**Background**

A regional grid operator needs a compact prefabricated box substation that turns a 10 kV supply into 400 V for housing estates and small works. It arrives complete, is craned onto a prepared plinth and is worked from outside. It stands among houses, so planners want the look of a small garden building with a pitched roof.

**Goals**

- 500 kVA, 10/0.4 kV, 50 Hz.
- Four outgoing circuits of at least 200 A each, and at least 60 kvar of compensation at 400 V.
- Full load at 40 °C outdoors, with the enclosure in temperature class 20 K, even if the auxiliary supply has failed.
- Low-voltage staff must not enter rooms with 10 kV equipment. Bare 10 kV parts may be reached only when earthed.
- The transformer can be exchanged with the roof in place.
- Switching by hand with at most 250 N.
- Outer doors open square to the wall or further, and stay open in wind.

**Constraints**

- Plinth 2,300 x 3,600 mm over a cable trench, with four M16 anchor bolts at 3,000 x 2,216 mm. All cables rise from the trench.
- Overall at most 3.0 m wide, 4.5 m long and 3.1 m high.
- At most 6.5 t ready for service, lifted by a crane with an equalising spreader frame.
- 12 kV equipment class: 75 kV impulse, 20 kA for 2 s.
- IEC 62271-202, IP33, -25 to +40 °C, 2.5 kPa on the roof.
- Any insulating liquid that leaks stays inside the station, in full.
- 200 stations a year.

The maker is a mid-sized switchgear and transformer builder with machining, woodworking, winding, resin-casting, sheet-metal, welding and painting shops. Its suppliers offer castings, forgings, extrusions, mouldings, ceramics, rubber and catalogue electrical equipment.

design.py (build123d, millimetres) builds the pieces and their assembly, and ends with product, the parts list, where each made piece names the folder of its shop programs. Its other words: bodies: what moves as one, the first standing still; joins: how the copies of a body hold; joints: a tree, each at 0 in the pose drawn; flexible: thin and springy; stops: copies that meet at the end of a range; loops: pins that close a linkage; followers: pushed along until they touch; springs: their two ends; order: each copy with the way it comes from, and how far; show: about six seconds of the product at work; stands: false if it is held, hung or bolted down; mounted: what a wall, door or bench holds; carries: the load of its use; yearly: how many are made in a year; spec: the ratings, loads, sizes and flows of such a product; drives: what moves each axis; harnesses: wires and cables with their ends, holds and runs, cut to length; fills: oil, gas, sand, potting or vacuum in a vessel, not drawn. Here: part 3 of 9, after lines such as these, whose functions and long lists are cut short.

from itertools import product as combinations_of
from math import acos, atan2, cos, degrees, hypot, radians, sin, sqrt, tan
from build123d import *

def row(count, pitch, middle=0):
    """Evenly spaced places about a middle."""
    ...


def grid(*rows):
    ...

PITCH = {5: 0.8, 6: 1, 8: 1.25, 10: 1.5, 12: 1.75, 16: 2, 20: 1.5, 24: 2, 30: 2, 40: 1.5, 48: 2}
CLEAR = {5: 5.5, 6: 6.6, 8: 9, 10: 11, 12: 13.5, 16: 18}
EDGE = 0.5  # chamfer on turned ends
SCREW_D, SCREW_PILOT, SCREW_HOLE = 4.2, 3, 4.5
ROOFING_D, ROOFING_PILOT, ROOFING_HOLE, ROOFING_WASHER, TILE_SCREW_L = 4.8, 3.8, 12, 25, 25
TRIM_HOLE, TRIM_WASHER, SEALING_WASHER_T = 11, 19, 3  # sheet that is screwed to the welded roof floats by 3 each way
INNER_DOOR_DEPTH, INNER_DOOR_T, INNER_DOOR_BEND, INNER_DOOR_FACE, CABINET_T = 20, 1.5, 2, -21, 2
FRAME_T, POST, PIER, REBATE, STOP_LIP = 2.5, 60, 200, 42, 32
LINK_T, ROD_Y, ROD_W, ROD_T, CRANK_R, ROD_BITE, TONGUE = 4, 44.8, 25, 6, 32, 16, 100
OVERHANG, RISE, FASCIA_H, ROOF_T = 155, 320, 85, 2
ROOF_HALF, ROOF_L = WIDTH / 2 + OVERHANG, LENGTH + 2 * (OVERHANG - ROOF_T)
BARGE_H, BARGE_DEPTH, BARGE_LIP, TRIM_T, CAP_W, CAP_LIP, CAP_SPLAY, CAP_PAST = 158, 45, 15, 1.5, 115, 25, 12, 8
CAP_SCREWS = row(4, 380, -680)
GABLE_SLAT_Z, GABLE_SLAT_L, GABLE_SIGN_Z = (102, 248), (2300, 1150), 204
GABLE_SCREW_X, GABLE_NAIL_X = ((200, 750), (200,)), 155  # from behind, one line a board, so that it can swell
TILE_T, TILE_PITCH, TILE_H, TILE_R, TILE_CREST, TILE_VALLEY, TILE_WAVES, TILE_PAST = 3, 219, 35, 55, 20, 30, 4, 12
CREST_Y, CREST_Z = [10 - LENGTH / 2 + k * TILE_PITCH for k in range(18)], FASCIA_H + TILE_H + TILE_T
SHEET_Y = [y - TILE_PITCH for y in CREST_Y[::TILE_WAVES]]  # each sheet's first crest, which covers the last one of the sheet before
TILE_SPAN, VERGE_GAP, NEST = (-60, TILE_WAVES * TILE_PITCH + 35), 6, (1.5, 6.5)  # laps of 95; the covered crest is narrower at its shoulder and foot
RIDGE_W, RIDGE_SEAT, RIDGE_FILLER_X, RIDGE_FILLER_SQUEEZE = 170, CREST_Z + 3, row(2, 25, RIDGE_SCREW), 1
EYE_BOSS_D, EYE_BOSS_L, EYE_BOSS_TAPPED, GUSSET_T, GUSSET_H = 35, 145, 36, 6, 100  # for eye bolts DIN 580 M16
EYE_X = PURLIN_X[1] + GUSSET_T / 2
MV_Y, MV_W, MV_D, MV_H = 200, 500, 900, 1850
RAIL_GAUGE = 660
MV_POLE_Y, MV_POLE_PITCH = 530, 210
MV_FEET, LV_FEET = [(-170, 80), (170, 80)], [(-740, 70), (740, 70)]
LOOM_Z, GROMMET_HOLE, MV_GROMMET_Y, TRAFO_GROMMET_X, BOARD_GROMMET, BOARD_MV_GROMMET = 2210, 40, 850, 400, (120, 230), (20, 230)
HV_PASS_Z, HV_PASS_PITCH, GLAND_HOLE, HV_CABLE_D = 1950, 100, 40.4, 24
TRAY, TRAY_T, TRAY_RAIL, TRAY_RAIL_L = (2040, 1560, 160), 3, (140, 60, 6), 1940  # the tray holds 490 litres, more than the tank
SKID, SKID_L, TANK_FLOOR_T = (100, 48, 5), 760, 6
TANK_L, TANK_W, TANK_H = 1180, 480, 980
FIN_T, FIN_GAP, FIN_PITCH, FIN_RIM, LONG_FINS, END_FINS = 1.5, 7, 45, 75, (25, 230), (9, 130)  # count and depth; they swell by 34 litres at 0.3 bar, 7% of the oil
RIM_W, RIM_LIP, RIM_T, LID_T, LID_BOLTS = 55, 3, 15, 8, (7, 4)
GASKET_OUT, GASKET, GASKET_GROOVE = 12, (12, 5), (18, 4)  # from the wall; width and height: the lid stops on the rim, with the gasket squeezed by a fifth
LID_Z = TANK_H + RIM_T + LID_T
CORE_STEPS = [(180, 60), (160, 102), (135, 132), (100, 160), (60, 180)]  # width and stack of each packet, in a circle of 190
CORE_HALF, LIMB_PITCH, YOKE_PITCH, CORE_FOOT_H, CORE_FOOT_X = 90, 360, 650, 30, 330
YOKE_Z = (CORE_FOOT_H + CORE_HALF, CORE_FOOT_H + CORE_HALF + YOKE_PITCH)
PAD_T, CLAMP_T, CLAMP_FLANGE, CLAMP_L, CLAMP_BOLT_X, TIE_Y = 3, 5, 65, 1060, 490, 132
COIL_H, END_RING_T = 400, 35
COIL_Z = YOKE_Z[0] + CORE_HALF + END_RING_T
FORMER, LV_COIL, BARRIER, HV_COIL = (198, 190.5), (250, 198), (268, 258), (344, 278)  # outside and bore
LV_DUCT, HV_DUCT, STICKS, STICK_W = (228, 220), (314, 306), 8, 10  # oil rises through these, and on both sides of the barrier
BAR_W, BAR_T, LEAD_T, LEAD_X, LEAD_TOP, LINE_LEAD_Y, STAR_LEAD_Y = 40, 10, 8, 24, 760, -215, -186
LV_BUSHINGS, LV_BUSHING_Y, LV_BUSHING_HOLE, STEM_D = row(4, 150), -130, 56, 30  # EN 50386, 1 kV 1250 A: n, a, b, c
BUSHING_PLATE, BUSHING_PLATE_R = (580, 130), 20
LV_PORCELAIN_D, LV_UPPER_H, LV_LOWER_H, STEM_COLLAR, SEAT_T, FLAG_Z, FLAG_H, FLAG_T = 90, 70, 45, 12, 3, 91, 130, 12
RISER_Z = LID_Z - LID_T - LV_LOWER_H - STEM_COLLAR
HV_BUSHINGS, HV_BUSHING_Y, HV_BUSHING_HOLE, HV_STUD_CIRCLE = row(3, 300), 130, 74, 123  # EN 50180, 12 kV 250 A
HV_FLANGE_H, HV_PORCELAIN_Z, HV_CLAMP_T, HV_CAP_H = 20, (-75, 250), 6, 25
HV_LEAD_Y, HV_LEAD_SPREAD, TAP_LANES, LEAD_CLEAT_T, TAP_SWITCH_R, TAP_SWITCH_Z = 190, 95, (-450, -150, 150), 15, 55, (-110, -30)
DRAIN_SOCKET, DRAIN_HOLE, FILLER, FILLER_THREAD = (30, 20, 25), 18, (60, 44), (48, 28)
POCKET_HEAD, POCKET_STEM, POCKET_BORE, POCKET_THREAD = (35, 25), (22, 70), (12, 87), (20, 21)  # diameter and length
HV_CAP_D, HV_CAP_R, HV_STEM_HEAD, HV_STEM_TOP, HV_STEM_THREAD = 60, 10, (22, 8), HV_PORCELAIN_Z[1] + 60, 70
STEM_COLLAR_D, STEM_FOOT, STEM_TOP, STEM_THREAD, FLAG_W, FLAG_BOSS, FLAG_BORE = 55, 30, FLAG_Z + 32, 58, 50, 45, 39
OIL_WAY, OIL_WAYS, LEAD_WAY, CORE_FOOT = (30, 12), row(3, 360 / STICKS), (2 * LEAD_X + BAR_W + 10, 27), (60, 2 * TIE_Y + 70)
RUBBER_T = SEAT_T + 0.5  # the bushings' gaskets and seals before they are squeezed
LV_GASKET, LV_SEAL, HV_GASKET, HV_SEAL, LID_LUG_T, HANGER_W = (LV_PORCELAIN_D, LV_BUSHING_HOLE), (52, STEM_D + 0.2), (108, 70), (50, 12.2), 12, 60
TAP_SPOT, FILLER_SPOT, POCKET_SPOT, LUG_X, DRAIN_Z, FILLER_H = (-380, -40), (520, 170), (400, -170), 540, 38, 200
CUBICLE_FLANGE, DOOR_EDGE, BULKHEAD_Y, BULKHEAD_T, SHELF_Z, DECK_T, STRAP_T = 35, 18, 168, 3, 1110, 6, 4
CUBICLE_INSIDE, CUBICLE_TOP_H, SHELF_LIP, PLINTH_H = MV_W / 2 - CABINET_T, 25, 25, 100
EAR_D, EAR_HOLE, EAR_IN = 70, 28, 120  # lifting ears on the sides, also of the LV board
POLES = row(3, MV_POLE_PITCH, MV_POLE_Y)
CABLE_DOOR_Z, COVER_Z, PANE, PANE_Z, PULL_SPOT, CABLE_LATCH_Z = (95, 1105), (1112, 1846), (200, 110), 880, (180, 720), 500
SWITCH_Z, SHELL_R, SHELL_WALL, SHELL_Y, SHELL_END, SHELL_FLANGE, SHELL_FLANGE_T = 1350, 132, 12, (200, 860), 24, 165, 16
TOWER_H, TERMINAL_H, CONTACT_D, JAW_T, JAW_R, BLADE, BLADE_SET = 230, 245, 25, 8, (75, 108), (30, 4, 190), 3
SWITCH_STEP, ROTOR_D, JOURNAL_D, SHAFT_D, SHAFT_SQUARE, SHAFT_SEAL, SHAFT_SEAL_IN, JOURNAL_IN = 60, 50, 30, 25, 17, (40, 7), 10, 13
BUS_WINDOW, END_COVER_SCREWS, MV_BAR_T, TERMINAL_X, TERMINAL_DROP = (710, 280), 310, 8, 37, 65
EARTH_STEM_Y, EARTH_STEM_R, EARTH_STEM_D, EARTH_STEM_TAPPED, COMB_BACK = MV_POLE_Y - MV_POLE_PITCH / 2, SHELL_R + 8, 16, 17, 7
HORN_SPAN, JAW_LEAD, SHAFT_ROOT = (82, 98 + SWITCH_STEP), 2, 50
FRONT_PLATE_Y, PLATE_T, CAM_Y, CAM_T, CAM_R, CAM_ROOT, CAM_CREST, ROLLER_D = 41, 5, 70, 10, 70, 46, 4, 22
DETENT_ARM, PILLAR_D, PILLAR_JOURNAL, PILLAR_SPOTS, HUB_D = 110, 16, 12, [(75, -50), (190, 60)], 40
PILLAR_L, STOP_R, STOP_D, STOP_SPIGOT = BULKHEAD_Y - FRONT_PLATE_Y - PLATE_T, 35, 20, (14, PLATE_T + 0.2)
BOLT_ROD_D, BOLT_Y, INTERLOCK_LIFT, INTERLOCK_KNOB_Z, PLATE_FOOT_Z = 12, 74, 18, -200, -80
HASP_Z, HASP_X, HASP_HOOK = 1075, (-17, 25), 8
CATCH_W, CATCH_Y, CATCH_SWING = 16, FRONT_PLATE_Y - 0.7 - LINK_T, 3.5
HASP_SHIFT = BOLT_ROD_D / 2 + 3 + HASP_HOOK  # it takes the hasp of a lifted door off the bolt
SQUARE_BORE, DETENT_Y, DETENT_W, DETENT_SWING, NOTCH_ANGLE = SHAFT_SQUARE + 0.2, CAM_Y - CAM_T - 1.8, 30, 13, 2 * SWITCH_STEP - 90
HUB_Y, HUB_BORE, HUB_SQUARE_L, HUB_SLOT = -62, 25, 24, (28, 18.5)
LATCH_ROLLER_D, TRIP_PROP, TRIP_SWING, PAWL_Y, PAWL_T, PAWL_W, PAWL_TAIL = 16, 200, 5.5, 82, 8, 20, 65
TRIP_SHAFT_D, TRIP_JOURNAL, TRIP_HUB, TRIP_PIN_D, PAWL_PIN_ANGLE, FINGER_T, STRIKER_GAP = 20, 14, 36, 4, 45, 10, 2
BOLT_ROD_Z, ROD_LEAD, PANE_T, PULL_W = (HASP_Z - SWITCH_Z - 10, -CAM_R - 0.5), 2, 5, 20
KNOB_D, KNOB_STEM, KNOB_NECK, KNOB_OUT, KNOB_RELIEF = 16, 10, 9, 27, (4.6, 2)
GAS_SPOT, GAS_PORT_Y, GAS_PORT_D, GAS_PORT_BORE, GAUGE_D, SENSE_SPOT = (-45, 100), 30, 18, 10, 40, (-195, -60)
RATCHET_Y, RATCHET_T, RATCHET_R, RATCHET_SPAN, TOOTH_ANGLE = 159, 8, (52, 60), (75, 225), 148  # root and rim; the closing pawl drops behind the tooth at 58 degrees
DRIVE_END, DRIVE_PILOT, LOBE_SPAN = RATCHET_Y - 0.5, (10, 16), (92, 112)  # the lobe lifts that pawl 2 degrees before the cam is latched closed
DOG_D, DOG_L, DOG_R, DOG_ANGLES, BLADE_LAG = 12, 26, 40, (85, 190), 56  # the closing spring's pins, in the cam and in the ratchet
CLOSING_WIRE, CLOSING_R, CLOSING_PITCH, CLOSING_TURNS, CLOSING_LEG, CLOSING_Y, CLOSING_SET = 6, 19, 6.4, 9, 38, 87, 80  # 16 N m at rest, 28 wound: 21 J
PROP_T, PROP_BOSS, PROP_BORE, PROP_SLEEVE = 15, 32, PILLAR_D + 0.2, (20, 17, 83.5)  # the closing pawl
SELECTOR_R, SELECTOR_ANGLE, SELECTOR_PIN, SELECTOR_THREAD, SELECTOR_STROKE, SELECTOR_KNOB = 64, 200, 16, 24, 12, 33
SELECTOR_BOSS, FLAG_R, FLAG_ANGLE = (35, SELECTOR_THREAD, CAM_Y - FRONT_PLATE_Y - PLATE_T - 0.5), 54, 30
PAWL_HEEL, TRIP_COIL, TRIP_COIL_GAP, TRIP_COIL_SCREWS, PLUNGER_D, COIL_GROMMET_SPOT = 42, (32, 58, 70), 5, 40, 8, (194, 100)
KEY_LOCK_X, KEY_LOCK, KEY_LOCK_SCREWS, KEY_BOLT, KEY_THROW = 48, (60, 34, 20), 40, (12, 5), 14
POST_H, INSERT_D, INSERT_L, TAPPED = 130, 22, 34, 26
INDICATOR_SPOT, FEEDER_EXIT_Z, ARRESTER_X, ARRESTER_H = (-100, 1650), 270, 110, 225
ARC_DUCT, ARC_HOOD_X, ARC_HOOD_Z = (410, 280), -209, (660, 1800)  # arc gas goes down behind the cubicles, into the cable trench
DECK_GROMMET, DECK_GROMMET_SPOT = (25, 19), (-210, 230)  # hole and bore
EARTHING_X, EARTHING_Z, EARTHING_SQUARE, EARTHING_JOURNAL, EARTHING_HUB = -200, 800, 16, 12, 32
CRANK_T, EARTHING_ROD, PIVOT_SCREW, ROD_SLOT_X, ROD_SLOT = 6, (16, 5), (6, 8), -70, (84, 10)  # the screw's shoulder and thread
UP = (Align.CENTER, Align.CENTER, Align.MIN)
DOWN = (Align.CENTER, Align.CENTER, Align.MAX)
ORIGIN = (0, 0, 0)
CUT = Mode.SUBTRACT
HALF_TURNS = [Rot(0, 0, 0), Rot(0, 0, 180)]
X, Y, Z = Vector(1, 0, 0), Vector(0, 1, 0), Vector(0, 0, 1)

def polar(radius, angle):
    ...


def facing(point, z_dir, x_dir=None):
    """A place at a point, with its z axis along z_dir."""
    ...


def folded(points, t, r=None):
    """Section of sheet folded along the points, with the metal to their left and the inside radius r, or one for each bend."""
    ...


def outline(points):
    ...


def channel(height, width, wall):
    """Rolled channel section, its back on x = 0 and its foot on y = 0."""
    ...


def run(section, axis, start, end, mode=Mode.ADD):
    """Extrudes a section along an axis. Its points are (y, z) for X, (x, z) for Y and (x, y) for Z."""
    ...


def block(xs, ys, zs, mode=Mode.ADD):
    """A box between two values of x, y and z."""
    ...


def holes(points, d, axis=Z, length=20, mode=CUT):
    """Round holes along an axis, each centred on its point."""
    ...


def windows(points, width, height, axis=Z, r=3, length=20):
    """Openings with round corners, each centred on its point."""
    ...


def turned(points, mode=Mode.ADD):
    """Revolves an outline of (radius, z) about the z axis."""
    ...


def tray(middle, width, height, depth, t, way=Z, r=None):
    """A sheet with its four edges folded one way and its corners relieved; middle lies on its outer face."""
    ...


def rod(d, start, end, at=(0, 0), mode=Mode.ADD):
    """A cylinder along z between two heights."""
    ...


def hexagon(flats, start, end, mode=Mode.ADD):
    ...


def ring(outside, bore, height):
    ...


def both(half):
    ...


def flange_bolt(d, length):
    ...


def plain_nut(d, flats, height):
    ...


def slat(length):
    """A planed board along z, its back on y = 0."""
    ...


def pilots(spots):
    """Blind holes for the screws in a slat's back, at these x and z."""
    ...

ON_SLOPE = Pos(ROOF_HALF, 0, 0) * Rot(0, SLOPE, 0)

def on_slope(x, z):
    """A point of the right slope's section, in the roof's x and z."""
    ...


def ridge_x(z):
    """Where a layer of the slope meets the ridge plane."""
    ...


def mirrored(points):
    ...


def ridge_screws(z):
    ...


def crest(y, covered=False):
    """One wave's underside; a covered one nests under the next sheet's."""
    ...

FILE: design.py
def make_ridge_filler():
    """It closes the valleys under the ridge cap, which squeezes it."""
    with BuildSketch() as strip:
        Rectangle(ROOF_L - 2 * VERGE_GAP, RIDGE_SEAT - FASCIA_H + RIDGE_FILLER_SQUEEZE, align=(Align.CENTER, Align.MIN))
        add(folded([point for y in (SHEET_Y[0], *CREST_Y) for point in crest(y)], TILE_T, TILE_R), mode=CUT)
    with BuildPart() as part:
        run(strip.faces().sort_by(SortBy.AREA)[-1], X, *RIDGE_FILLER_X)
        holes(ridge_screws(TILE_H), CLEAR[5])
    return part.part


def make_ridge_cap():
    """Its ends run in under the barge caps."""
    apex = ridge_x(RIDGE_SEAT)
    with BuildPart() as part:
        run(folded(mirrored([on_slope(apex + RIDGE_W, RIDGE_SEAT), on_slope(apex, RIDGE_SEAT)])[::-1], TRIM_T), Y, *both((ROOF_L - VERGE_GAP) / 2))
        with Locations(*HALF_TURNS), Locations(ON_SLOPE):
            holes(ridge_screws(RIDGE_SEAT), TRIM_HOLE)
    return part.part


def make_gable_plate():
    with BuildPart() as part:
        run(outline(mirrored([(ROOF_HALF, 0), on_slope(0, BARGE_H), on_slope(ridge_x(BARGE_H), BARGE_H)])), Y, 0, ROOF_T)
        holes([(x, 0, z) for k in (0, 1) for x, z in gable_screws(k)], SCREW_HOLE, Y)
    return part.part


def plumb_cut(top):
    """The end at the ridge, square through the flanges; the weld fills the notch."""
    bend = 2 * TRIM_T
    edge = [(ridge_x(0), -10), (ridge_x(0), bend), (ridge_x(top - bend), top - bend), (ridge_x(top - bend), 200)]
    run(outline([*edge, (ridge_x(400), 200), (ridge_x(400), -10)]), Y, *both(CAP_W), CUT)


def cap_screws(z, way=1):
    return grid(CAP_SCREWS, [-way * BARGE_DEPTH / 2], [z])


def eye_spot(z, way=1):
    return EYE_X, -way * EYE_BOSS_D / 2, z


def barge_board():
    bend = 2 * TRIM_T
    run(folded([(0, BARGE_H), (-BARGE_DEPTH, BARGE_H), (-BARGE_DEPTH, 0), (BARGE_LIP - BARGE_DEPTH, 0)], TRIM_T), X, ridge_x(200), -bend)
    run(folded([(-2 * bend, -BARGE_DEPTH), (0, -BARGE_DEPTH), (0, 0)], TRIM_T), Z, bend + 1, BARGE_H - bend - 1)  # closes the end at the eaves
    plumb_cut(BARGE_H)
    holes(cap_screws(BARGE_H), ROOFING_PILOT)
    holes([eye_spot(BARGE_H)], CLEAR[16])


def make_right_barge_board():
    with BuildPart() as part:
        barge_board()
    return part.part


def make_left_barge_board():
    with BuildPart() as part:
        barge_board()
        mirror(about=Plane.XZ, mode=Mode.REPLACE)
    return part.part


def barge_cap():
    top, bend, outer = BARGE_H + TRIM_T, 2 * TRIM_T, -BARGE_DEPTH - TRIM_T
    inner, low = outer + CAP_W - CAP_SPLAY, top - CAP_LIP
    run(folded([(inner + CAP_SPLAY, low), (inner, top), (outer, top), (outer, low)], TRIM_T), X, ridge_x(200), CAP_PAST - bend)
    run(folded([(CAP_PAST, low), (CAP_PAST, top), (-10, top)], TRIM_T), Y, outer + bend, inner - bend)
    run(outline([(inner - bend, top - 2 * bend), (inner - bend, low), (inner + CAP_SPLAY - bend, low)]), X, CAP_PAST - TRIM_T, CAP_PAST)
    plumb_cut(top)
    holes(cap_screws(top), TRIM_HOLE)
    holes([eye_spot(top)], CLEAR[16])


def make_right_barge_cap():
    with BuildPart() as part:
        barge_cap()
    return part.part


def make_left_barge_cap():
    with BuildPart() as part:
        barge_cap()
        mirror(about=Plane.XZ, mode=Mode.REPLACE)
    return part.part


def gable_screws(k):
    """The x and z of the screws in the lower board (0) or the upper one (1)."""
    return [(side * x, GABLE_SLAT_Z[k]) for x in GABLE_SCREW_X[k] for side in both(1)]


def gable_slat(k):
    with BuildPart() as part:
        slat(GABLE_SLAT_L[k])
        pilots([(0, GABLE_SLAT_L[k] / 2 + x) for x, _ in gable_screws(k)])
    return part.part


def make_lower_gable_slat():
    return gable_slat(0)


def make_upper_gable_slat():
    return gable_slat(1)


# ---- Pieces: transformer

def make_oil_tray():
    with BuildPart() as part:
        tray(ORIGIN, *TRAY, TRAY_T)  # its corners are drawn relieved for folding, and are then welded oil-tight
    return part.part


def make_transformer_rail():
    height, width, _ = TRAY_RAIL
    with BuildPart() as part:
        run(Pos(-width / 2, 0) * channel(*TRAY_RAIL), X, *both(TRAY_RAIL_L / 2))
        holes([(x, 0, height) for x in both(RAIL_GAUGE / 2)], CLEAR[16])
    return part.part


def make_tank_skid():
    width, height, t = SKID
    with BuildPart() as part:
        run(folded([(-width / 2, height), (-width / 2, 0), (width / 2, 0), (width / 2, height)], t), Y, *both(SKID_L / 2))
        holes([(0, y, 0) for y in both(RAIL_GAUGE / 2)], CLEAR[16])
    return part.part


def make_tank_floor():
    with BuildPart() as part:
        Box(TANK_L + 20, TANK_W + 20, TANK_FLOOR_T, align=DOWN)
    return part.part


def fin_wall(length, count, depth):
    block(both(length / 2), (0, FIN_T), (0, TANK_H))
    with Locations(*[(x, 0, 0) for x in row(count, FIN_PITCH)]):
        block(both(FIN_GAP / 2 + FIN_T), (0, depth), (FIN_RIM, TANK_H - FIN_RIM))
        block(both(FIN_GAP / 2), (0, depth - FIN_T), (FIN_RIM + FIN_T, TANK_H - FIN_RIM - FIN_T), CUT)


def make_long_fin_wall():
    with BuildPart() as part:
        fin_wall(TANK_L + 2 * FIN_T, *LONG_FINS)
    return part.part


def make_end_fin_wall():
    with BuildPart() as part:
        fin_wall(TANK_W, *END_FINS)
        holes([(0, 0, DRAIN_Z)], DRAIN_HOLE, Y)
    return part.part


def make_plain_fin_wall():
    with BuildPart() as part:
        fin_wall(TANK_W, *END_FINS)
    return part.part


def make_drain_socket():
    return ring(*DRAIN_SOCKET)


def make_drain_valve():
    with BuildPart() as part:
        turned([(6, -16), (10, -16), (10, 0), (15, 0), (15, 45), (20, 45), (20, 70), (0, 70), (0, 30), (6, 30)])
        hexagon(32, 32, 44)
    return part.part


def lid_bolts(z):
    xs, ys = (row(n, (size + RIM_W + 10) / (n - 1)) for n, size in zip(LID_BOLTS, (TANK_L, TANK_W)))
    return [(x, y, z) for x, y in grid(xs, ys) if x in (xs[0], xs[-1]) or y in (ys[0], ys[-1])]


def gasket_track(width):
    """A band round the tank's mouth."""
    with BuildSketch(mode=Mode.PRIVATE) as track:
        for out, mode in ((GASKET_OUT + width / 2, Mode.ADD), (GASKET_OUT - width / 2, CUT)):
            RectangleRounded(TANK_L + 2 * out, TANK_W + 2 * out, out, mode=mode)
    return track.sketch


def rim_blank():
    with BuildPart() as part:
        Box(TANK_L + 2 * RIM_W, TANK_W + 2 * RIM_W, RIM_T, align=UP)
        Box(TANK_L - 2 * RIM_LIP, TANK_W - 2 * RIM_LIP, RIM_T, align=UP, mode=CUT)
        holes(lid_bolts(RIM_T / 2), 10)
    return part.part


def make_tank_rim():
    width, depth = GASKET_GROOVE
    with BuildPart() as part:
        add(rim_blank())
        run(gasket_track(width), Z, RIM_T - depth, RIM_T, CUT)
    return part.part


def make_lid_gasket():
    width, height = GASKET
    with BuildPart() as part:
        run(gasket_track(width), Z, 0, height)
    return part.part


def make_tank_lid():
    with BuildPart() as part:
        Box(TANK_L + 2 * RIM_W, TANK_W + 2 * RIM_W, LID_T, align=DOWN)
        holes(lid_bolts(0), CLEAR[10])
        windows([(0, LV_BUSHING_Y, 0)], *(size + 0.2 for size in BUSHING_PLATE), r=BUSHING_PLATE_R)
        holes([(x, HV_BUSHING_Y, 0) for x in HV_BUSHINGS], HV_BUSHING_HOLE)
        holes([(*TAP_SPOT, 0), (*FILLER_SPOT, 0)], 40.5)
        holes([(*POCKET_SPOT, 0)], POCKET_STEM[0] + 0.4)
    return part.part


def make_bushing_plate():
    """Non-magnetic, and welded into the lid: no steel ring closes round one phase."""
    with BuildPart() as part:
        with BuildSketch():
            RectangleRounded(*BUSHING_PLATE, BUSHING_PLATE_R)
        extrude(amount=-LID_T)
        holes([(x, 0, 0) for x in LV_BUSHINGS], LV_BUSHING_HOLE)
    return part.part


def make_lid_lug():
    with BuildPart() as part:
        block(both(40), both(LID_LUG_T / 2), (0, 50))
        holes([(0, 0, 50)], 80, Y, LID_LUG_T, Mode.ADD)
        holes([(0, 0, 50)], 36, Y)
    return part.part


def make_core_hanger():
    half, drop = CORE_HALF + PAD_T, YOKE_Z[1] - LID_Z + LID_T
    with BuildPart() as part:
        run(folded([(half, drop - 30), (half, 0), (-half, 0), (-half, drop - 30)], CLAMP_T), X, *both(HANGER_W / 2))
        holes([(0, 0, drop)], CLEAR[16], Y, 3 * half)
    return part.part


def make_filler_pipe():
    with BuildPart() as part:
        add(ring(*FILLER, FILLER_H))
        rod(FILLER_THREAD[0], FILLER_H - FILLER_THREAD[1], FILLER_H, mode=CUT)
    return part.part


def make_oil_gauge():
    with BuildPart() as part:
        turned([(18, -20), (24, -20), (24, 0), (34, 0), (34, 75), (22, 80), (22, 95), (38, 95), (38, 120), (30, 128), (0, 128), (0, 70), (18, 70)])
        holes([(34, 0, 40)], 36, X, 10, Mode.ADD)  # sight glass
    return part.part


def make_thermometer_pocket():
    head, top = POCKET_HEAD
    with BuildPart() as part:
        rod(head, 0, top)
        rod(POCKET_STEM[0], -POCKET_STEM[1], 0)
        for d, depth in (POCKET_BORE, POCKET_THREAD):
            rod(d, top - depth, top, mode=CUT)
    return part.part


def make_oil_thermometer():
    with BuildPart() as part:
        turned([(0, -82), (4, -82), (4, -14), (10, -14), (10, 0), (7, 0), (7, 40), (0, 40)])
        hexagon(27, 0, 12)
        holes([(0, 0, 85)], 100, X, 36, Mode.ADD)
    return part.part


def make_tap_switch():
    with BuildPart() as part:
        low, high = TAP_SWITCH_Z
        turned([(0, low), (TAP_SWITCH_R, low), (TAP_SWITCH_R, high), (32, high), (32, -LID_T), (20, -LID_T), (20, 25), (8.1, 25), (8.1, -20), (0, -20)])
    return part.part


def make_tap_knob():
    with BuildPart() as part:
        rod(16, -20, 25)
        rod(36, 25, 35)
        run(outline([(-17, -5), (10, -5), (18, 0), (10, 5), (-17, 5)]), Z, 35, 55)
    return part.part


def make_tap_switch_nut():
    with BuildPart() as part:
        rod(80, 0, 4)
        hexagon(50, 0, 14)
        rod(40, 0, 14, mode=CUT)
        with Locations((0, 0, 4)), PolarLocations(35, 5, -60, 150):
            Box(8, 1.5, 1, mode=CUT)
    return part.part


def core_bar(points):
    """Stepped packets along x, stacked along y, sheared to an outline."""
    with BuildPart() as part:
        with BuildSketch(Plane.YZ):
            for width, stack in CORE_STEPS:
                Rectangle(stack, width)
        extrude(amount=LIMB_PITCH + CORE_HALF, both=True)
        run(outline(points), Y, *both(CORE_HALF), Mode.INTERSECT)
    return part.part


def make_core_yoke():
    return core_bar(mirrored([(LIMB_PITCH + CORE_HALF, -CORE_HALF), (LIMB_PITCH - CORE_HALF, CORE_HALF), (CORE_HALF, CORE_HALF), (0, 0)]))


def make_outer_limb():
    return core_bar(mirrored([(YOKE_PITCH / 2 + CORE_HALF, -CORE_HALF), (YOKE_PITCH / 2 - CORE_HALF, CORE_HALF)]))


def make_centre_limb():
    return core_bar(mirrored([(YOKE_PITCH / 2 - CORE_HALF, -CORE_HALF), (YOKE_PITCH / 2, 0), (YOKE_PITCH / 2 - CORE_HALF, CORE_HALF)]))


def make_yoke_pad():
    with BuildPart() as part:
        block(both(LIMB_PITCH + CORE_HALF), (CORE_HALF, CORE_HALF + PAD_T), both(CORE_HALF - 2 * CLAMP_T))
    return part.part


def make_yoke_clamp():
    web = CORE_HALF + PAD_T
    with BuildPart() as part:
        run(folded([(web + CLAMP_FLANGE, CORE_HALF), (web, CORE_HALF), (web, -CORE_HALF), (web + CLAMP_FLANGE, -CORE_HALF)], CLAMP_T), X, *both(CLAMP_L / 2))
        holes([(x, web, 0) for x in both(CLAMP_BOLT_X)], CLEAR[16], Y)
        holes(grid(both(LIMB_PITCH / 2), [TIE_Y], both(CORE_HALF)), CLEAR[12])
        holes([(x, TIE_Y, -CORE_HALF) for x in both(CORE_FOOT_X)], CLEAR[10])
    return part.part


def make_core_foot():
    with BuildPart() as part:
        Box(*CORE_FOOT, CORE_FOOT_H, align=UP)
        holes([(0, y, 0) for y in both(TIE_Y)], 10, Z, 2 * CORE_FOOT_H)
    return part.part


def make_yoke_bolt():
    return flange_bolt(16, 220)


def make_coil_tie_rod():
    with BuildPart() as part:
        rod(12, -520, 0)
    return part.part


def make_coil_end_ring():
    with BuildPart() as part:
        add(ring(HV_COIL[0], FORMER[1], END_RING_T))
        with Locations(*[Rot(0, 0, angle) for angle in OIL_WAYS]):
            Box(2 * HV_COIL[0], *OIL_WAY, align=UP, mode=CUT)
        with Locations(Rot(0, 0, 90)):
            Box(2 * HV_COIL[0], *LEAD_WAY, align=UP, mode=CUT)
    return part.part


def make_coil_former():
    return ring(*FORMER, COIL_H)

def ducted(size, *ducts):
    """A wound tube with oil ducts, the outermost first."""
    with BuildPart() as part:
        add(ring(*size, COIL_H))
        with BuildSketch():
            for outside, bore in ducts:
                Circle(outside / 2)
                Circle(bore / 2, mode=CUT)
            with PolarLocations(size[0] / 2, STICKS, 180 / STICKS):
                Rectangle(size[0] / 2, STICK_W, mode=CUT)
        extrude(amount=COIL_H, mode=CUT)
    return part.part


def make_lv_winding():
    return ducted(LV_COIL, LV_DUCT)  # copper foil: 231 V, 722 A


def make_coil_barrier():
    return ducted((HV_COIL[1] - 0.2, LV_COIL[0] + 0.2), (HV_COIL[0], BARRIER[0]), (BARRIER[1], LV_COIL[1]))


def make_hv_winding():
    return ducted(HV_COIL, HV_DUCT)  # layers of enamelled wire: 10 kV and 5% more on the taps, 16.7 A


def make_lead_cleat():
    with BuildPart() as part:
        block(both(CLAMP_BOLT_X - 15), (TIE_Y - 25, HV_LEAD_Y + 22), (0, LEAD_CLEAT_T))
        block(both(30), (-20, TIE_Y), (0, LEAD_CLEAT_T))  # carries the farthest tap leads over the yoke
        fillet(part.edges().filter_by(Axis.Z), 10)
        holes([(x, TIE_Y, 5) for x in both(LIMB_PITCH / 2)], CLEAR[12])
        holes([(x + side, HV_LEAD_Y, 5) for x in HV_BUSHINGS for side in both(HV_LEAD_SPREAD)], 8)
        holes([(x, HV_LEAD_Y, 5) for x in TAP_LANES], 18)
    return part.part


def coil_lead(y, layers):
    """A bar from the layers between two diameters, out through the end ring and up at y."""
    root = -sum(layers) / 4
    with BuildPart() as part:
        run(folded([(y, LEAD_TOP - COIL_Z - COIL_H), (y, 18), (root, 18), (root, 0)], LEAD_T), X, *both(BAR_W / 2))
    return part.part


def make_line_lead():
    return coil_lead(LINE_LEAD_Y, (LV_COIL[0], LV_DUCT[0]))


def make_star_lead():
    return coil_lead(STAR_LEAD_Y, (LV_DUCT[1], LV_COIL[1]))


def riser(y, bushing, foot):
    """The upright and the tab that join a bar at y to a bushing's stem."""
    run(folded([(LV_BUSHING_Y + 30, RISER_Z), (y - LEAD_T, RISER_Z), (y - LEAD_T, foot)], LEAD_T, 1.5 * LEAD_T), X, bushing - 30, bushing + 30)
    holes([(bushing, LV_BUSHING_Y, RISER_Z)], STEM_D + 1)


def line_riser(phase):
    lead, bushing, ys, foot = (phase - 1) * LIMB_PITCH + LEAD_X, LV_BUSHINGS[phase + 1], (LINE_LEAD_Y - LEAD_T, LINE_LEAD_Y), LEAD_TOP + 20
    with BuildPart() as part:
        riser(LINE_LEAD_Y, bushing, foot)
        block((lead, bushing), ys, (foot, foot + BAR_W))
        block(row(2, BAR_W, lead), ys, (LEAD_TOP - BAR_W, foot + BAR_W))
    return part.part


def make_riser_a():
    return line_riser(0)


def make_riser_b():
    return line_riser(1)


def make_riser_c():
    return line_riser(2)


def make_star_bar():
    with BuildPart() as part:
        riser(STAR_LEAD_Y, LV_BUSHINGS[0], LEAD_TOP)
        block(row(2, 2 * LIMB_PITCH + BAR_W, -LEAD_X), (STAR_LEAD_Y - LEAD_T, STAR_LEAD_Y), (LEAD_TOP - BAR_W, LEAD_TOP))
    return part.part


def make_lv_outer_porcelain():
    r, bore, spigot = LV_PORCELAIN_D / 2, STEM_D / 2 + 1, LV_BUSHING_HOLE / 2 - 1
    with BuildPart() as part:
        turned([(bore, -9), (spigot, -9), (spigot, 0), (r, 0), (r, 18), (r - 12, 26), (r - 12, 38), (r, 42), (r, 50), (r - 15, LV_UPPER_H), (bore, LV_UPPER_H)])
        fillet([e for e in part.edges().filter_by(GeomType.CIRCLE) if 10 < e.center().Z < 60], 4)
    return part.part


def make_lv_inner_porcelain():
    r, bore = LV_PORCELAIN_D / 2, STEM_D / 2 + 1
    with BuildPart() as part:
        turned([(bore, 0), (r, 0), (r, -20), (r - 15, -LV_LOWER_H), (bore, -LV_LOWER_H)])
    return part.part


def make_lv_bushing_gasket():
    return ring(*LV_GASKET, RUBBER_T)


def make_lv_stem_seal():
    return ring(*LV_SEAL, RUBBER_T)


def make_lv_stem():
    collar = RISER_Z - LID_Z
    with BuildPart() as part:
        rod(STEM_D, collar - STEM_FOOT, STEM_TOP)
        chamfer(part.edges().filter_by(GeomType.CIRCLE), PITCH[STEM_D])
        rod(STEM_COLLAR_D, collar, collar + STEM_COLLAR)
    return part.part


def make_stem_nut():
    return plain_nut(STEM_D, 46, 15)


def bar_end(end, way):
    """DIN 43673: holes 20 and 60 from a bar's end."""
    return [end + way * 20, end + way * 60]


def make_lv_flag():
    with BuildPart() as part:
        Box(FLAG_W, FLAG_W, FLAG_BOSS, align=UP)
        Box(FLAG_T, FLAG_W, FLAG_H, align=UP)
        rod(STEM_D, 0, FLAG_BORE, mode=CUT)
        holes([(0, 0, z) for z in bar_end(FLAG_H, -1)], CLEAR[12], X)
    return part.part


def make_hv_porcelain():
    low, high = HV_PORCELAIN_Z
    sheds = [p for z in row(3, 55, 155) for p in ((38, z), (70, z - 8), (70, z + 2), (38, z + 22))]
    with BuildPart() as part:
        turned([(8, low), (28, low), (35, -20), (35, 0), (55, 0), (55, HV_FLANGE_H), (38, HV_FLANGE_H), *sheds, (30, high), (8, high)])
        fillet([e for e in part.edges().filter_by(GeomType.CIRCLE) if 50 < e.center().Z < high - 1], 4)
    return part.part


def make_hv_bushing_gasket():
    return ring(*HV_GASKET, RUBBER_T)


def hv_studs(z):
    return [(*polar(HV_STUD_CIRCLE / 2, 45 + 90 * k), z) for k in range(4)]


def make_hv_bushing_clamp():
    with BuildPart() as part:
        add(ring(156, 80, HV_CLAMP_T))
        block(both(80), (1, -80), (0, HV_CLAMP_T), CUT)
        holes(hv_studs(0)[:2], CLEAR[10])
    return part.part


def make_bushing_stud():
    with BuildPart() as part:
        rod(10, 0, 45)
        rod(14, 0, 2.5)  # weld collar
    return part.part


def make_hv_stem():
    low, (head, height) = HV_PORCELAIN_Z[0], HV_STEM_HEAD
    with BuildPart() as part:
        rod(12, low, HV_STEM_TOP)
        rod(head, low - height, low)
    return part.part


def make_hv_stem_seal():
    return ring(*HV_SEAL, RUBBER_T)


def make_hv_cap():
    with BuildPart() as part:
        rod(HV_CAP_D, 0, HV_CAP_H)
        fillet(part.edges().sort_by(Axis.Z)[-1], HV_CAP_R)
        rod(12, 0, HV_CAP_H, mode=CUT)
    return part.part


# ---- Pieces: MV switchgear

def lifting_ears(outside, depth, top):
    """Two eyes for shackles on the top edge of a side sheet."""
    with BuildSketch(mode=Mode.PRIVATE) as ears, Locations((EAR_IN, top), (depth - EAR_IN, top)):
        SlotCenterToCenter(EAR_D, EAR_D, rotation=90)
        with Locations((0, EAR_D / 2)):
            Circle(EAR_HOLE / 2, mode=CUT)
    run(ears.sketch, X, outside - CABINET_T, outside)


def cubicle_side():
    half = MV_W / 2
    run(folded([(half - CUBICLE_FLANGE, 0), (half, 0), (half, MV_D), (half - CUBICLE_FLANGE, MV_D)], CABINET_T), Z, 0, MV_H)
    lifting_ears(half, MV_D, MV_H)
    windows([(half, MV_POLE_Y, SWITCH_Z + TERMINAL_H)], *BUS_WINDOW, X, r=30)
    holes(coupling_bolts(half), CLEAR[8], X)
    holes([(half, MV_POLE_Y, z) for z in row(2, END_COVER_SCREWS, SWITCH_Z + TERMINAL_H)], SCREW_PILOT, X)
    holes(cover_screws(0)[2:] + rear_screws(MV_D)[3:], SCREW_PILOT, Y)


def coupling_bolts(x):
    return [(x, 130, z) for z in (300, MV_H - 120)]


def cover_screws(y):
    return grid(both(MV_W / 2 - 20), [y], (COVER_Z[0] + 40, COVER_Z[1] - 40))


def rear_screws(y):
    return grid(both(MV_W / 2 - 20), [y], row(3, 750, MV_H / 2))


def make_cubicle_right_side():
    with BuildPart() as part:
        cubicle_side()
        strike(MV_W / 2 - CUBICLE_FLANGE, 0, CABLE_LATCH_Z, HASP_SHIFT)
    return part.part


def make_cubicle_left_side():
    with BuildPart() as part:
        cubicle_side()
        mirror(about=Plane.YZ, mode=Mode.REPLACE)
    return part.part


def cubicle_back():
    block(both(MV_W / 2 - 5), (0, CABINET_T), (0, MV_H))
    holes(rear_screws(0), SCREW_HOLE, Y)
    holes([trip_axis(0) + Z * SWITCH_Z], TRIP_JOURNAL + 0.5, Y)
    for z in (850, 1600):
        windows([(x, 0, z) for x in both(150)], 2.4, 290, Y, r=1)  # flaps that an internal arc bursts open
        windows([(0, 0, z - 150)], 290, 2.4, Y, r=1)  # they hang by their top edges, and turn the gas downward


def make_incomer_back():
    with BuildPart() as part:
        cubicle_back()
    return part.part


def make_feeder_back():
    with BuildPart() as part:
        cubicle_back()
        holes([(x, 0, FEEDER_EXIT_Z) for x in row(3, HV_PASS_PITCH)], GLAND_HOLE, Y)
        windows([(0, 0, FEEDER_EXIT_Z)], 2 * HV_PASS_PITCH, 2.4, Y, r=1)  # no steel ring round one phase
        holes([(EARTHING_X, 0, EARTHING_Z)], EARTHING_JOURNAL + 0.3, Y)
    return part.part


def make_arc_duct():
    """It stands behind the incomer, over the floor's relief windows; the feeder's hood opens into its side."""
    half, depth = ARC_DUCT[0] / 2, ARC_DUCT[1]
    with BuildPart() as part:
        run(folded(mirrored([(half, 0), (half, depth)]), FRAME_T), Z, 0, ARC_HOOD_Z[1])
        windows([(-half, depth / 2, z) for z in row(2, 540, sum(ARC_HOOD_Z) / 2)], depth - 60, 480, X, r=20)
    return part.part


def make_arc_duct_lid():
    with BuildPart() as part:
        block(both(ARC_DUCT[0] / 2), (0, ARC_DUCT[1]), (0, FRAME_T))
    return part.part


def make_arc_hood():
    (low, high), (width, depth) = ARC_HOOD_Z, ARC_DUCT
    with BuildPart() as part:
        run(folded([(0, low), (depth, low), (depth, high), (0, high)], FRAME_T), X, ARC_HOOD_X, MV_W - width / 2)
    return part.part


def make_arc_hood_end():
    with BuildPart() as part:
        block((-FRAME_T, 0), (0, ARC_DUCT[1]), ARC_HOOD_Z)
    return part.part


def cubicle_pan(depth):
    tray((0, MV_D / 2, 0), 2 * CUBICLE_INSIDE, MV_D - 2 * CABINET_T, depth, CABINET_T)


def make_cubicle_roof():
    with BuildPart() as part:
        cubicle_pan(CUBICLE_TOP_H)
        holes([(-COIL_GROMMET_SPOT[0], COIL_GROMMET_SPOT[1], 0)], DECK_GROMMET[0])  # control cables
    return part.part


def make_gland_plate():
    with BuildPart() as part:
        cubicle_pan(PLINTH_H)
        holes([(0, y, 0) for y in POLES], GLAND_HOLE)
        holes([(x, y, 0) for x, y in MV_FEET], CLEAR[12])
    return part.part


def make_cable_gland():
    with BuildPart() as part:
        turned([(0, -15), (20, -15), (20, 0), (23, 0), (23, 30), (17, 38), (0, 38)])
        hexagon(48, 0, 8)
        rod(HV_CABLE_D, -15, 38, mode=CUT)
    return part.part


def make_gland_nut():
    return plain_nut(40, 50, 7)


def make_busbar_end_cover():
    with BuildPart() as part:
        Box(BUS_WINDOW[0] + 20, END_COVER_SCREWS + 20, CABINET_T, align=UP)
        holes([(0, y, 0) for y in both(END_COVER_SCREWS / 2)], SCREW_HOLE)
    return part.part


def make_bulkhead():
    """The lip of its shelf carries the pull of the switch's spring to the sides."""
    lip, rear, swing = 2 * CABINET_T, BULKHEAD_Y + BULKHEAD_T, radians(CATCH_SWING)
    aside, caught = HASP_X[0] - CATCH_W - 3, HASP_X[0] / cos(swing) + (SWITCH_Z - STOP_R - SHELF_Z) * tan(swing)
    with BuildPart() as part:
        run(folded([(lip, SHELF_Z + SHELF_LIP), (lip, SHELF_Z), (rear, SHELF_Z), (rear, MV_H - CUBICLE_TOP_H)], BULKHEAD_T), X, *both(CUBICLE_INSIDE))
        block(both(CUBICLE_INSIDE - 2 * CABINET_T), (BULKHEAD_Y, rear), (MV_H - CUBICLE_TOP_H, MV_H - CABINET_T))
        for (x, z), d in (((0, 0), SHAFT_D + 2), (GAS_SPOT, GAS_PORT_D + 2), (SENSE_SPOT, GROMMET_HOLE)):
            holes([(x, rear, SWITCH_Z + z)], d, Y)
        holes([trip_axis(rear) + Z * SWITCH_Z], TRIP_SHAFT_D + 0.5, Y)
        holes([(0, BOLT_Y, SHELF_Z)], BOLT_ROD_D + 0.4)
        windows([((aside + caught) / 2, CATCH_Y + LINK_T / 2, SHELF_Z)], caught - aside, LINK_T + 2, r=0.5)  # ends the door catch's swing
        windows([(ROD_SLOT_X, CAM_Y + CAM_T + PIVOT_SCREW[0] / 2, SHELF_Z)], *ROD_SLOT)
    return part.part


def shell_bolts(z):
    return grid(both(SHELL_FLANGE - 14), row(3, 300, MV_POLE_Y), [z])


def make_switch_deck():
    with BuildPart() as part:
        run(folded([(CUBICLE_INSIDE, -35), (CUBICLE_INSIDE, 0), (-CUBICLE_INSIDE, 0), (-CUBICLE_INSIDE, -35)], DECK_T), Y, BULKHEAD_Y + BULKHEAD_T, MV_D - 2 * CABINET_T)
        windows([(0, MV_D, 0)], 2 * SHELL_R + 4, 2 * (MV_D - SHELL_Y[0]) + 4)  # the switch slides in from the back
        holes(shell_bolts(0), 6)
        holes([(*DECK_GROMMET_SPOT, 0)], DECK_GROMMET[0])
    return part.part


def switch_shell():
    """Half of the gas vessel, above the rotor's axis."""
    near, far = SHELL_Y
    middle = (0, MV_POLE_Y, 0)
    holes([middle], 2 * SHELL_R, Y, far - near, Mode.ADD)
    fillet(edges().filter_by(GeomType.CIRCLE), 20)
    split(bisect_by=Plane.XY)
    block(both(SHELL_FLANGE), (near - 12, far + 12), (0, SHELL_FLANGE_T))
    sheds = [p for z in (160, 195) for p in ((32, z), (55, z + 3), (55, z + 8), (32, z + 16))]
    tower = Solid.revolve(Plane.XZ * outline([(0, 100), (46, 100), (40, 140), *sheds, (28, TOWER_H), (0, TOWER_H)]), 360, Axis.Z)
    add([Pos(0, y, 0) * tower for y in POLES])
    holes([middle], 2 * (SHELL_R - SHELL_WALL), Y, far - near - 2 * SHELL_END)
    holes([(0, y, TOWER_H / 2) for y in POLES], CONTACT_D, Z, TOWER_H)
    holes([middle], JOURNAL_D + 0.3, Y, far - near - 2 * JOURNAL_IN + 1)  # the rotor's bearings
    holes([(0, near, 0)], SHAFT_D + 1, Y, 2 * JOURNAL_IN)
    holes([(0, near + SHAFT_SEAL_IN - SHAFT_SEAL[1] / 2, 0)], SHAFT_SEAL[0], Y, SHAFT_SEAL[1])
    holes(shell_bolts(SHELL_FLANGE_T / 2), CLEAR[8])  # wide, so that the shaft can be lined up with the mechanism


EARTH_SIDE, GAS_SIDE = Rot(0, -SWITCH_STEP, 0), facing((GAS_SPOT[0], GAS_PORT_Y, GAS_SPOT[1]), Y)


def make_upper_switch_shell():
    with BuildPart() as part:
        switch_shell()
        with Locations(EARTH_SIDE):
            rod(EARTH_STEM_D, JAW_R[1], SHELL_R + 5, (0, EARTH_STEM_Y), CUT)
        holes([(GAS_SPOT[0], SHELL_Y[0], GAS_SPOT[1])], GAS_PORT_D, Y, 3 * SHELL_END)
    return part.part


def make_lower_switch_shell():
    with BuildPart() as part:
        switch_shell()
    return part.part


def make_gas_port():
    with BuildPart() as part:
        add(ring(GAS_PORT_D, GAS_PORT_BORE, SHELL_Y[0] + SHELL_END - GAS_PORT_Y))
        rod(12, 0, TAPPED, mode=CUT)
    return part.part


def make_gas_gauge():
    with BuildPart() as part:
        turned([(0, -12), (6, -12), (6, 14), (GAUGE_D / 2, 14), (GAUGE_D / 2, 38), (GAUGE_D / 2 - 2, 38), (GAUGE_D / 2 - 2, 37), (0, 37)])
        hexagon(19, 0, 14)
        holes([(-12, 0, 7)], 11, X, 24, Mode.ADD)  # filling valve
    return part.part


def contact_stem(start):
    rod(CONTACT_D, start, TERMINAL_H)
    rod(12, TERMINAL_H - TAPPED, TERMINAL_H, mode=CUT)


def jaw_outline(y):
    """A knife with lead-ins, which the twin blades grip."""
    return mirrored([(9, y - JAW_T / 2), (12, y - JAW_T / 2 + JAW_LEAD), (12, y + JAW_T / 2 - JAW_LEAD), (9, y + JAW_T / 2)])


def jaw(y):
    run(outline(jaw_outline(y)), Z, *JAW_R)


def make_busbar_contact():
    with BuildPart() as part:
        contact_stem(JAW_R[1])
        jaw(0)
    return part.part


def make_cable_contact_stem():
    with BuildPart() as part:
        contact_stem(JAW_R[1] - 2)
    return part.part


def horn_blank():
    with BuildPart() as part:
        holes([ORIGIN], 2 * JAW_R[1] + 10, Y, JAW_T, Mode.ADD)
        holes([ORIGIN], 2 * JAW_R[0], Y)
        run(outline([(0, 0), *(polar(200, angle) for angle in HORN_SPAN)]), Y, *both(JAW_T), Mode.INTERSECT)
        block(both(60), both(JAW_T), (JAW_R[1] - 2, SHELL_R), CUT)  # seat on the stem
    return part.part


def make_contact_horn():
    with BuildPart() as part:
        add(horn_blank())
        chamfer([e for e in part.edges().filter_by(GeomType.LINE) if 2 * JAW_T < e.length < JAW_R[0] and e.center().Z < JAW_R[1] - 3], JAW_LEAD)
    return part.part


def make_earth_comb():
    with BuildPart() as part:
        block(both(CONTACT_D / 2), both(MV_POLE_PITCH + 10), (JAW_R[1], JAW_R[1] + COMB_BACK))
        for y in row(3, MV_POLE_PITCH):
            jaw(y)
    return part.part


def make_earth_stem():
    with BuildPart() as part:
        rod(EARTH_STEM_D, JAW_R[1] + COMB_BACK, EARTH_STEM_R)
        rod(8, EARTH_STEM_R - EARTH_STEM_TAPPED, EARTH_STEM_R, mode=CUT)
    return part.part


def make_switch_blade():
    """Its tips are set inward: each is bent 0.3 further than it sits, and presses on its jaw with 85 N."""
    width, t, length = BLADE
    with BuildPart() as part:
        run(folded([(y, z) for z, y in mirrored([(length / 2, 0), (55, 0), (32, BLADE_SET)])], t), X, *both(width / 2))
        fillet([e for e in part.edges().filter_by(Axis.Y) if abs(e.center().Z) > length / 2 - 1], 8)
    return part.part


def blade_spots():
    return [Pos(0, pole, 0) * turn * Pos(0, JAW_T / 2, 0) for pole in POLES for turn in HALF_TURNS]


def shaft_square():
    half = SHAFT_SQUARE / 2
    return mirrored([(half - 1, -half), (half, 1 - half), (half, half - 1), (half - 1, half)])


def make_switch_shaft():
    """The ratchet sits on its square nose, and the drive shaft's pilot runs in it."""
    shoulder, root, (pilot, length) = RATCHET_Y + RATCHET_T, SHELL_Y[0] + JOURNAL_IN, DRIVE_PILOT
    with BuildPart() as part:
        holes([(0, (shoulder + root) / 2, 0)], SHAFT_D, Y, root - shoulder, Mode.ADD)
        run(outline(shaft_square()), Y, RATCHET_Y, root + SHAFT_ROOT)
        holes([(0, RATCHET_Y, 0)], pilot, Y, 2 * (length + ROD_LEAD))
    return part.part


def make_drive_shaft():
    nose, shoulder, (pilot, length) = CAM_Y - HUB_SQUARE_L + 2, CAM_Y + CAM_T, DRIVE_PILOT
    with BuildPart() as part:
        holes([(0, (shoulder + DRIVE_END) / 2, 0)], SHAFT_D, Y, DRIVE_END - shoulder, Mode.ADD)
        holes([(0, DRIVE_END + length / 2, 0)], pilot - 0.1, Y, length, Mode.ADD)
        chamfer(part.edges().sort_by(Axis.Y)[-1], EDGE)
        run(outline(shaft_square()), Y, nose, shoulder)
        holes([(0, nose, 0)], 10, Y, 2 * TAPPED)
    return part.part


def sector(radius, start, end):
    arc = Edge.make_circle(radius, start_angle=start, end_angle=end)
    return Face(Wire([Edge.make_line(ORIGIN, arc @ 0), arc, Edge.make_line(arc @ 1, ORIGIN)]))


def dog(k, y):
    """The pin in the cam (0) or in the ratchet (1)."""
    return crank_pin((DOG_R, DOG_ANGLES[k]), y)


def make_drive_crank():
    """The end of its slot drives the blades open and on to earth, metal on metal. On closing it runs ahead of them, and its lobe lifts the closing pawl."""
    (root, rim), (start, end), (top, foot) = RATCHET_R, RATCHET_SPAN, LOBE_SPAN
    play = degrees(0.3 / DOG_R)
    with BuildPart() as part:
        with BuildSketch(Plane.XZ):
            Circle(HUB_D / 2)
            add([sector(root - 0.5, start, end), sector(rim, start, top)])
            Polygon((0, 0), polar(rim, top), polar(root - 0.5, foot), align=None)
            SlotArc(Edge.make_circle(DOG_R, start_angle=DOG_ANGLES[1] - SWITCH_STEP, end_angle=DOG_ANGLES[1] - play), DOG_D + 0.6, mode=CUT)
            Circle(SHAFT_D / 2 + 0.1, mode=CUT)
        extrude(amount=CRANK_T)
    return part.part


def make_blade_ratchet():
    """Its tooth keeps the blades open while the closing spring is wound."""
    (root, rim), (start, end) = RATCHET_R, RATCHET_SPAN
    with BuildPart() as part:
        with BuildSketch(Plane.XZ):
            Circle(HUB_D / 2 + 2)
            add([sector(root, start, end), sector(rim, start, TOOTH_ANGLE)])
            RectangleRounded(SQUARE_BORE, SQUARE_BORE, 1, mode=CUT)
        extrude(amount=-RATCHET_T)
        holes([dog(1, 0)], DOG_D, Y)
    return part.part


def make_dog_pin():
    with BuildPart() as part:
        rod(DOG_D, 0, DOG_L)
        chamfer(part.edges().filter_by(GeomType.CIRCLE), EDGE)
    return part.part


def make_closing_pawl():
    """It falls behind the ratchet's tooth by its weight, and takes the spring's push in line with its pivot."""
    sole, r = RATCHET_R[0] - roller_z(), PROP_BOSS / 2
    with BuildPart() as part:
        with BuildSketch(Plane.XZ):
            Circle(r)
            Polygon((0, -r), (PROP_BOSS, sole), (DETENT_ARM, sole), (DETENT_ARM, r), (0, r), align=None)
            Circle(PROP_BORE / 2, mode=CUT)
        extrude(amount=-PROP_T)
    return part.part


def prop_lift():
    """The angle by which the closing pawl is raised as it lies on the ratchet's rim."""
    height = roller_z()
    return degrees(atan2(DETENT_ARM, height) - acos((height + RATCHET_R[1] - RATCHET_R[0]) / hypot(DETENT_ARM, height)))


def make_pawl_sleeve():
    return ring(*PROP_SLEEVE)


def closing_coil():
    """Where the closing spring's coil begins, and the angle that it is wound through, clockwise; each leg bears on its pin."""
    splay = degrees(acos((CLOSING_R + (CLOSING_WIRE + DOG_D) / 2) / DOG_R))
    start = DOG_ANGLES[0] - splay
    return start, 360 * CLOSING_TURNS + (start - DOG_ANGLES[1] - splay) % 360


def closing_legs():
    """The root and the tip of each leg."""
    start, wound = closing_coil()
    roots = [(start, CLOSING_Y, 90), (start - wound, CLOSING_Y + CLOSING_PITCH * wound / 360, -90)]
    return [(crank_pin((CLOSING_R, at), y), crank_pin((CLOSING_R, at), y) + crank_pin((CLOSING_LEG, at + turn), 0)) for at, y, turn in roots]


def make_closing_spring():
    (near, _), (far, _) = legs = closing_legs()
    middle, length = (0, (near.Y + far.Y) / 2, 0), far.Y - near.Y + CLOSING_PITCH
    with BuildPart() as part:
        holes([middle], 2 * CLOSING_R + CLOSING_PITCH, Y, length, Mode.ADD)  # its coils are drawn as a plain ring
        holes([middle], 2 * CLOSING_R - CLOSING_PITCH, Y, length)
        for root, tip in legs:
            with Locations(facing(root, (tip - root).normalized(), Y)):
                Cylinder(CLOSING_WIRE / 2, CLOSING_LEG, align=UP)
    return part.part


def selector(y):
    return crank_pin((SELECTOR_R, SELECTOR_ANGLE), y)


def make_selector_boss():
    return ring(*SELECTOR_BOSS)


def make_earth_selector():
    """An index plunger. Its collar bears on z = 0."""
    inside = -PLATE_T - SELECTOR_BOSS[2] + 1
    with BuildPart() as part:
        rod(SELECTOR_THREAD, inside, FRONT_PLATE_Y + CABINET_T)
        hexagon(27, 0, 10)
        rod(SELECTOR_PIN + 0.1, inside, FRONT_PLATE_Y + CABINET_T, mode=CUT)
    return part.part


def make_selector_pin():
    """It ends the cam's travel at open, until it is unlocked and pulled."""
    neck = FRONT_PLATE_Y + CABINET_T
    with BuildPart() as part:
        rod(SELECTOR_PIN, FRONT_PLATE_Y - CAM_Y - CAM_T + 1, neck)
        turned([(0, neck), (11, neck), (11, neck + 12), (SELECTOR_KNOB / 2, neck + 18), (SELECTOR_KNOB / 2, neck + 26), (0, neck + 26)])
        block(both(1), both(4), (neck + 16, neck + 26), CUT)  # keyway
    return part.part


def coil_spot():
    """Where the trip coil's plunger stands on the pawl's heel."""
    return trip_axis(PAWL_Y + PAWL_T / 2) + (PAWL_HEEL, 0, PAWL_W / 2)


def coil_screws(y):
    return [Vector(0, y - coil_spot().Y, z) for z in row(2, TRIP_COIL_SCREWS, TRIP_COIL_GAP + TRIP_COIL[2] / 2)]


def make_trip_coil():
    (width, depth, height), back = TRIP_COIL, coil_screws(FRONT_PLATE_Y + PLATE_T)
    with BuildPart() as part:
        block(both(width / 2), (back[0].Y, back[0].Y + depth), (TRIP_COIL_GAP, TRIP_COIL_GAP + height))
        rod(PLUNGER_D + 0.2, 0, height - TRIP_COIL_GAP, mode=CUT)
        holes(back, 5, Y)
    return part.part


def make_trip_plunger():
    with BuildPart() as part:
        rod(PLUNGER_D, 0, TRIP_COIL[2] - 2 * TRIP_COIL_GAP)
        chamfer(part.edges().sort_by(Axis.Z)[0], ROD_LEAD)
    return part.part


def make_key_lock():
    """Its key comes free only with its bolt shot under the lifted interlock knob, and then opens the transformer's gates."""
    (length, _, depth), (width, t) = KEY_LOCK, KEY_BOLT
    with BuildPart() as part:
        Box(*KEY_LOCK, align=UP)
        rod(22, depth, depth + 10)
        block(both(1), both(11), (depth + 10, depth + 32))  # the trapped key
        block((-length / 2, 0), row(2, width + 0.2, width / 2), (0.9, t + 1.1), CUT)
        holes(key_lock_screws(0), 5, Z, 24)
    return part.part


def key_lock_screws(z):
    return grid(row(2, KEY_LOCK_SCREWS), [-KEY_BOLT[1]], [z])


def make_key_bolt():
    with BuildPart() as part:
        block((KNOB_STEM / 2 + 4 - KEY_LOCK_X, 0), (0, KEY_BOLT[0]), (1, KEY_BOLT[1] + 1))
    return part.part
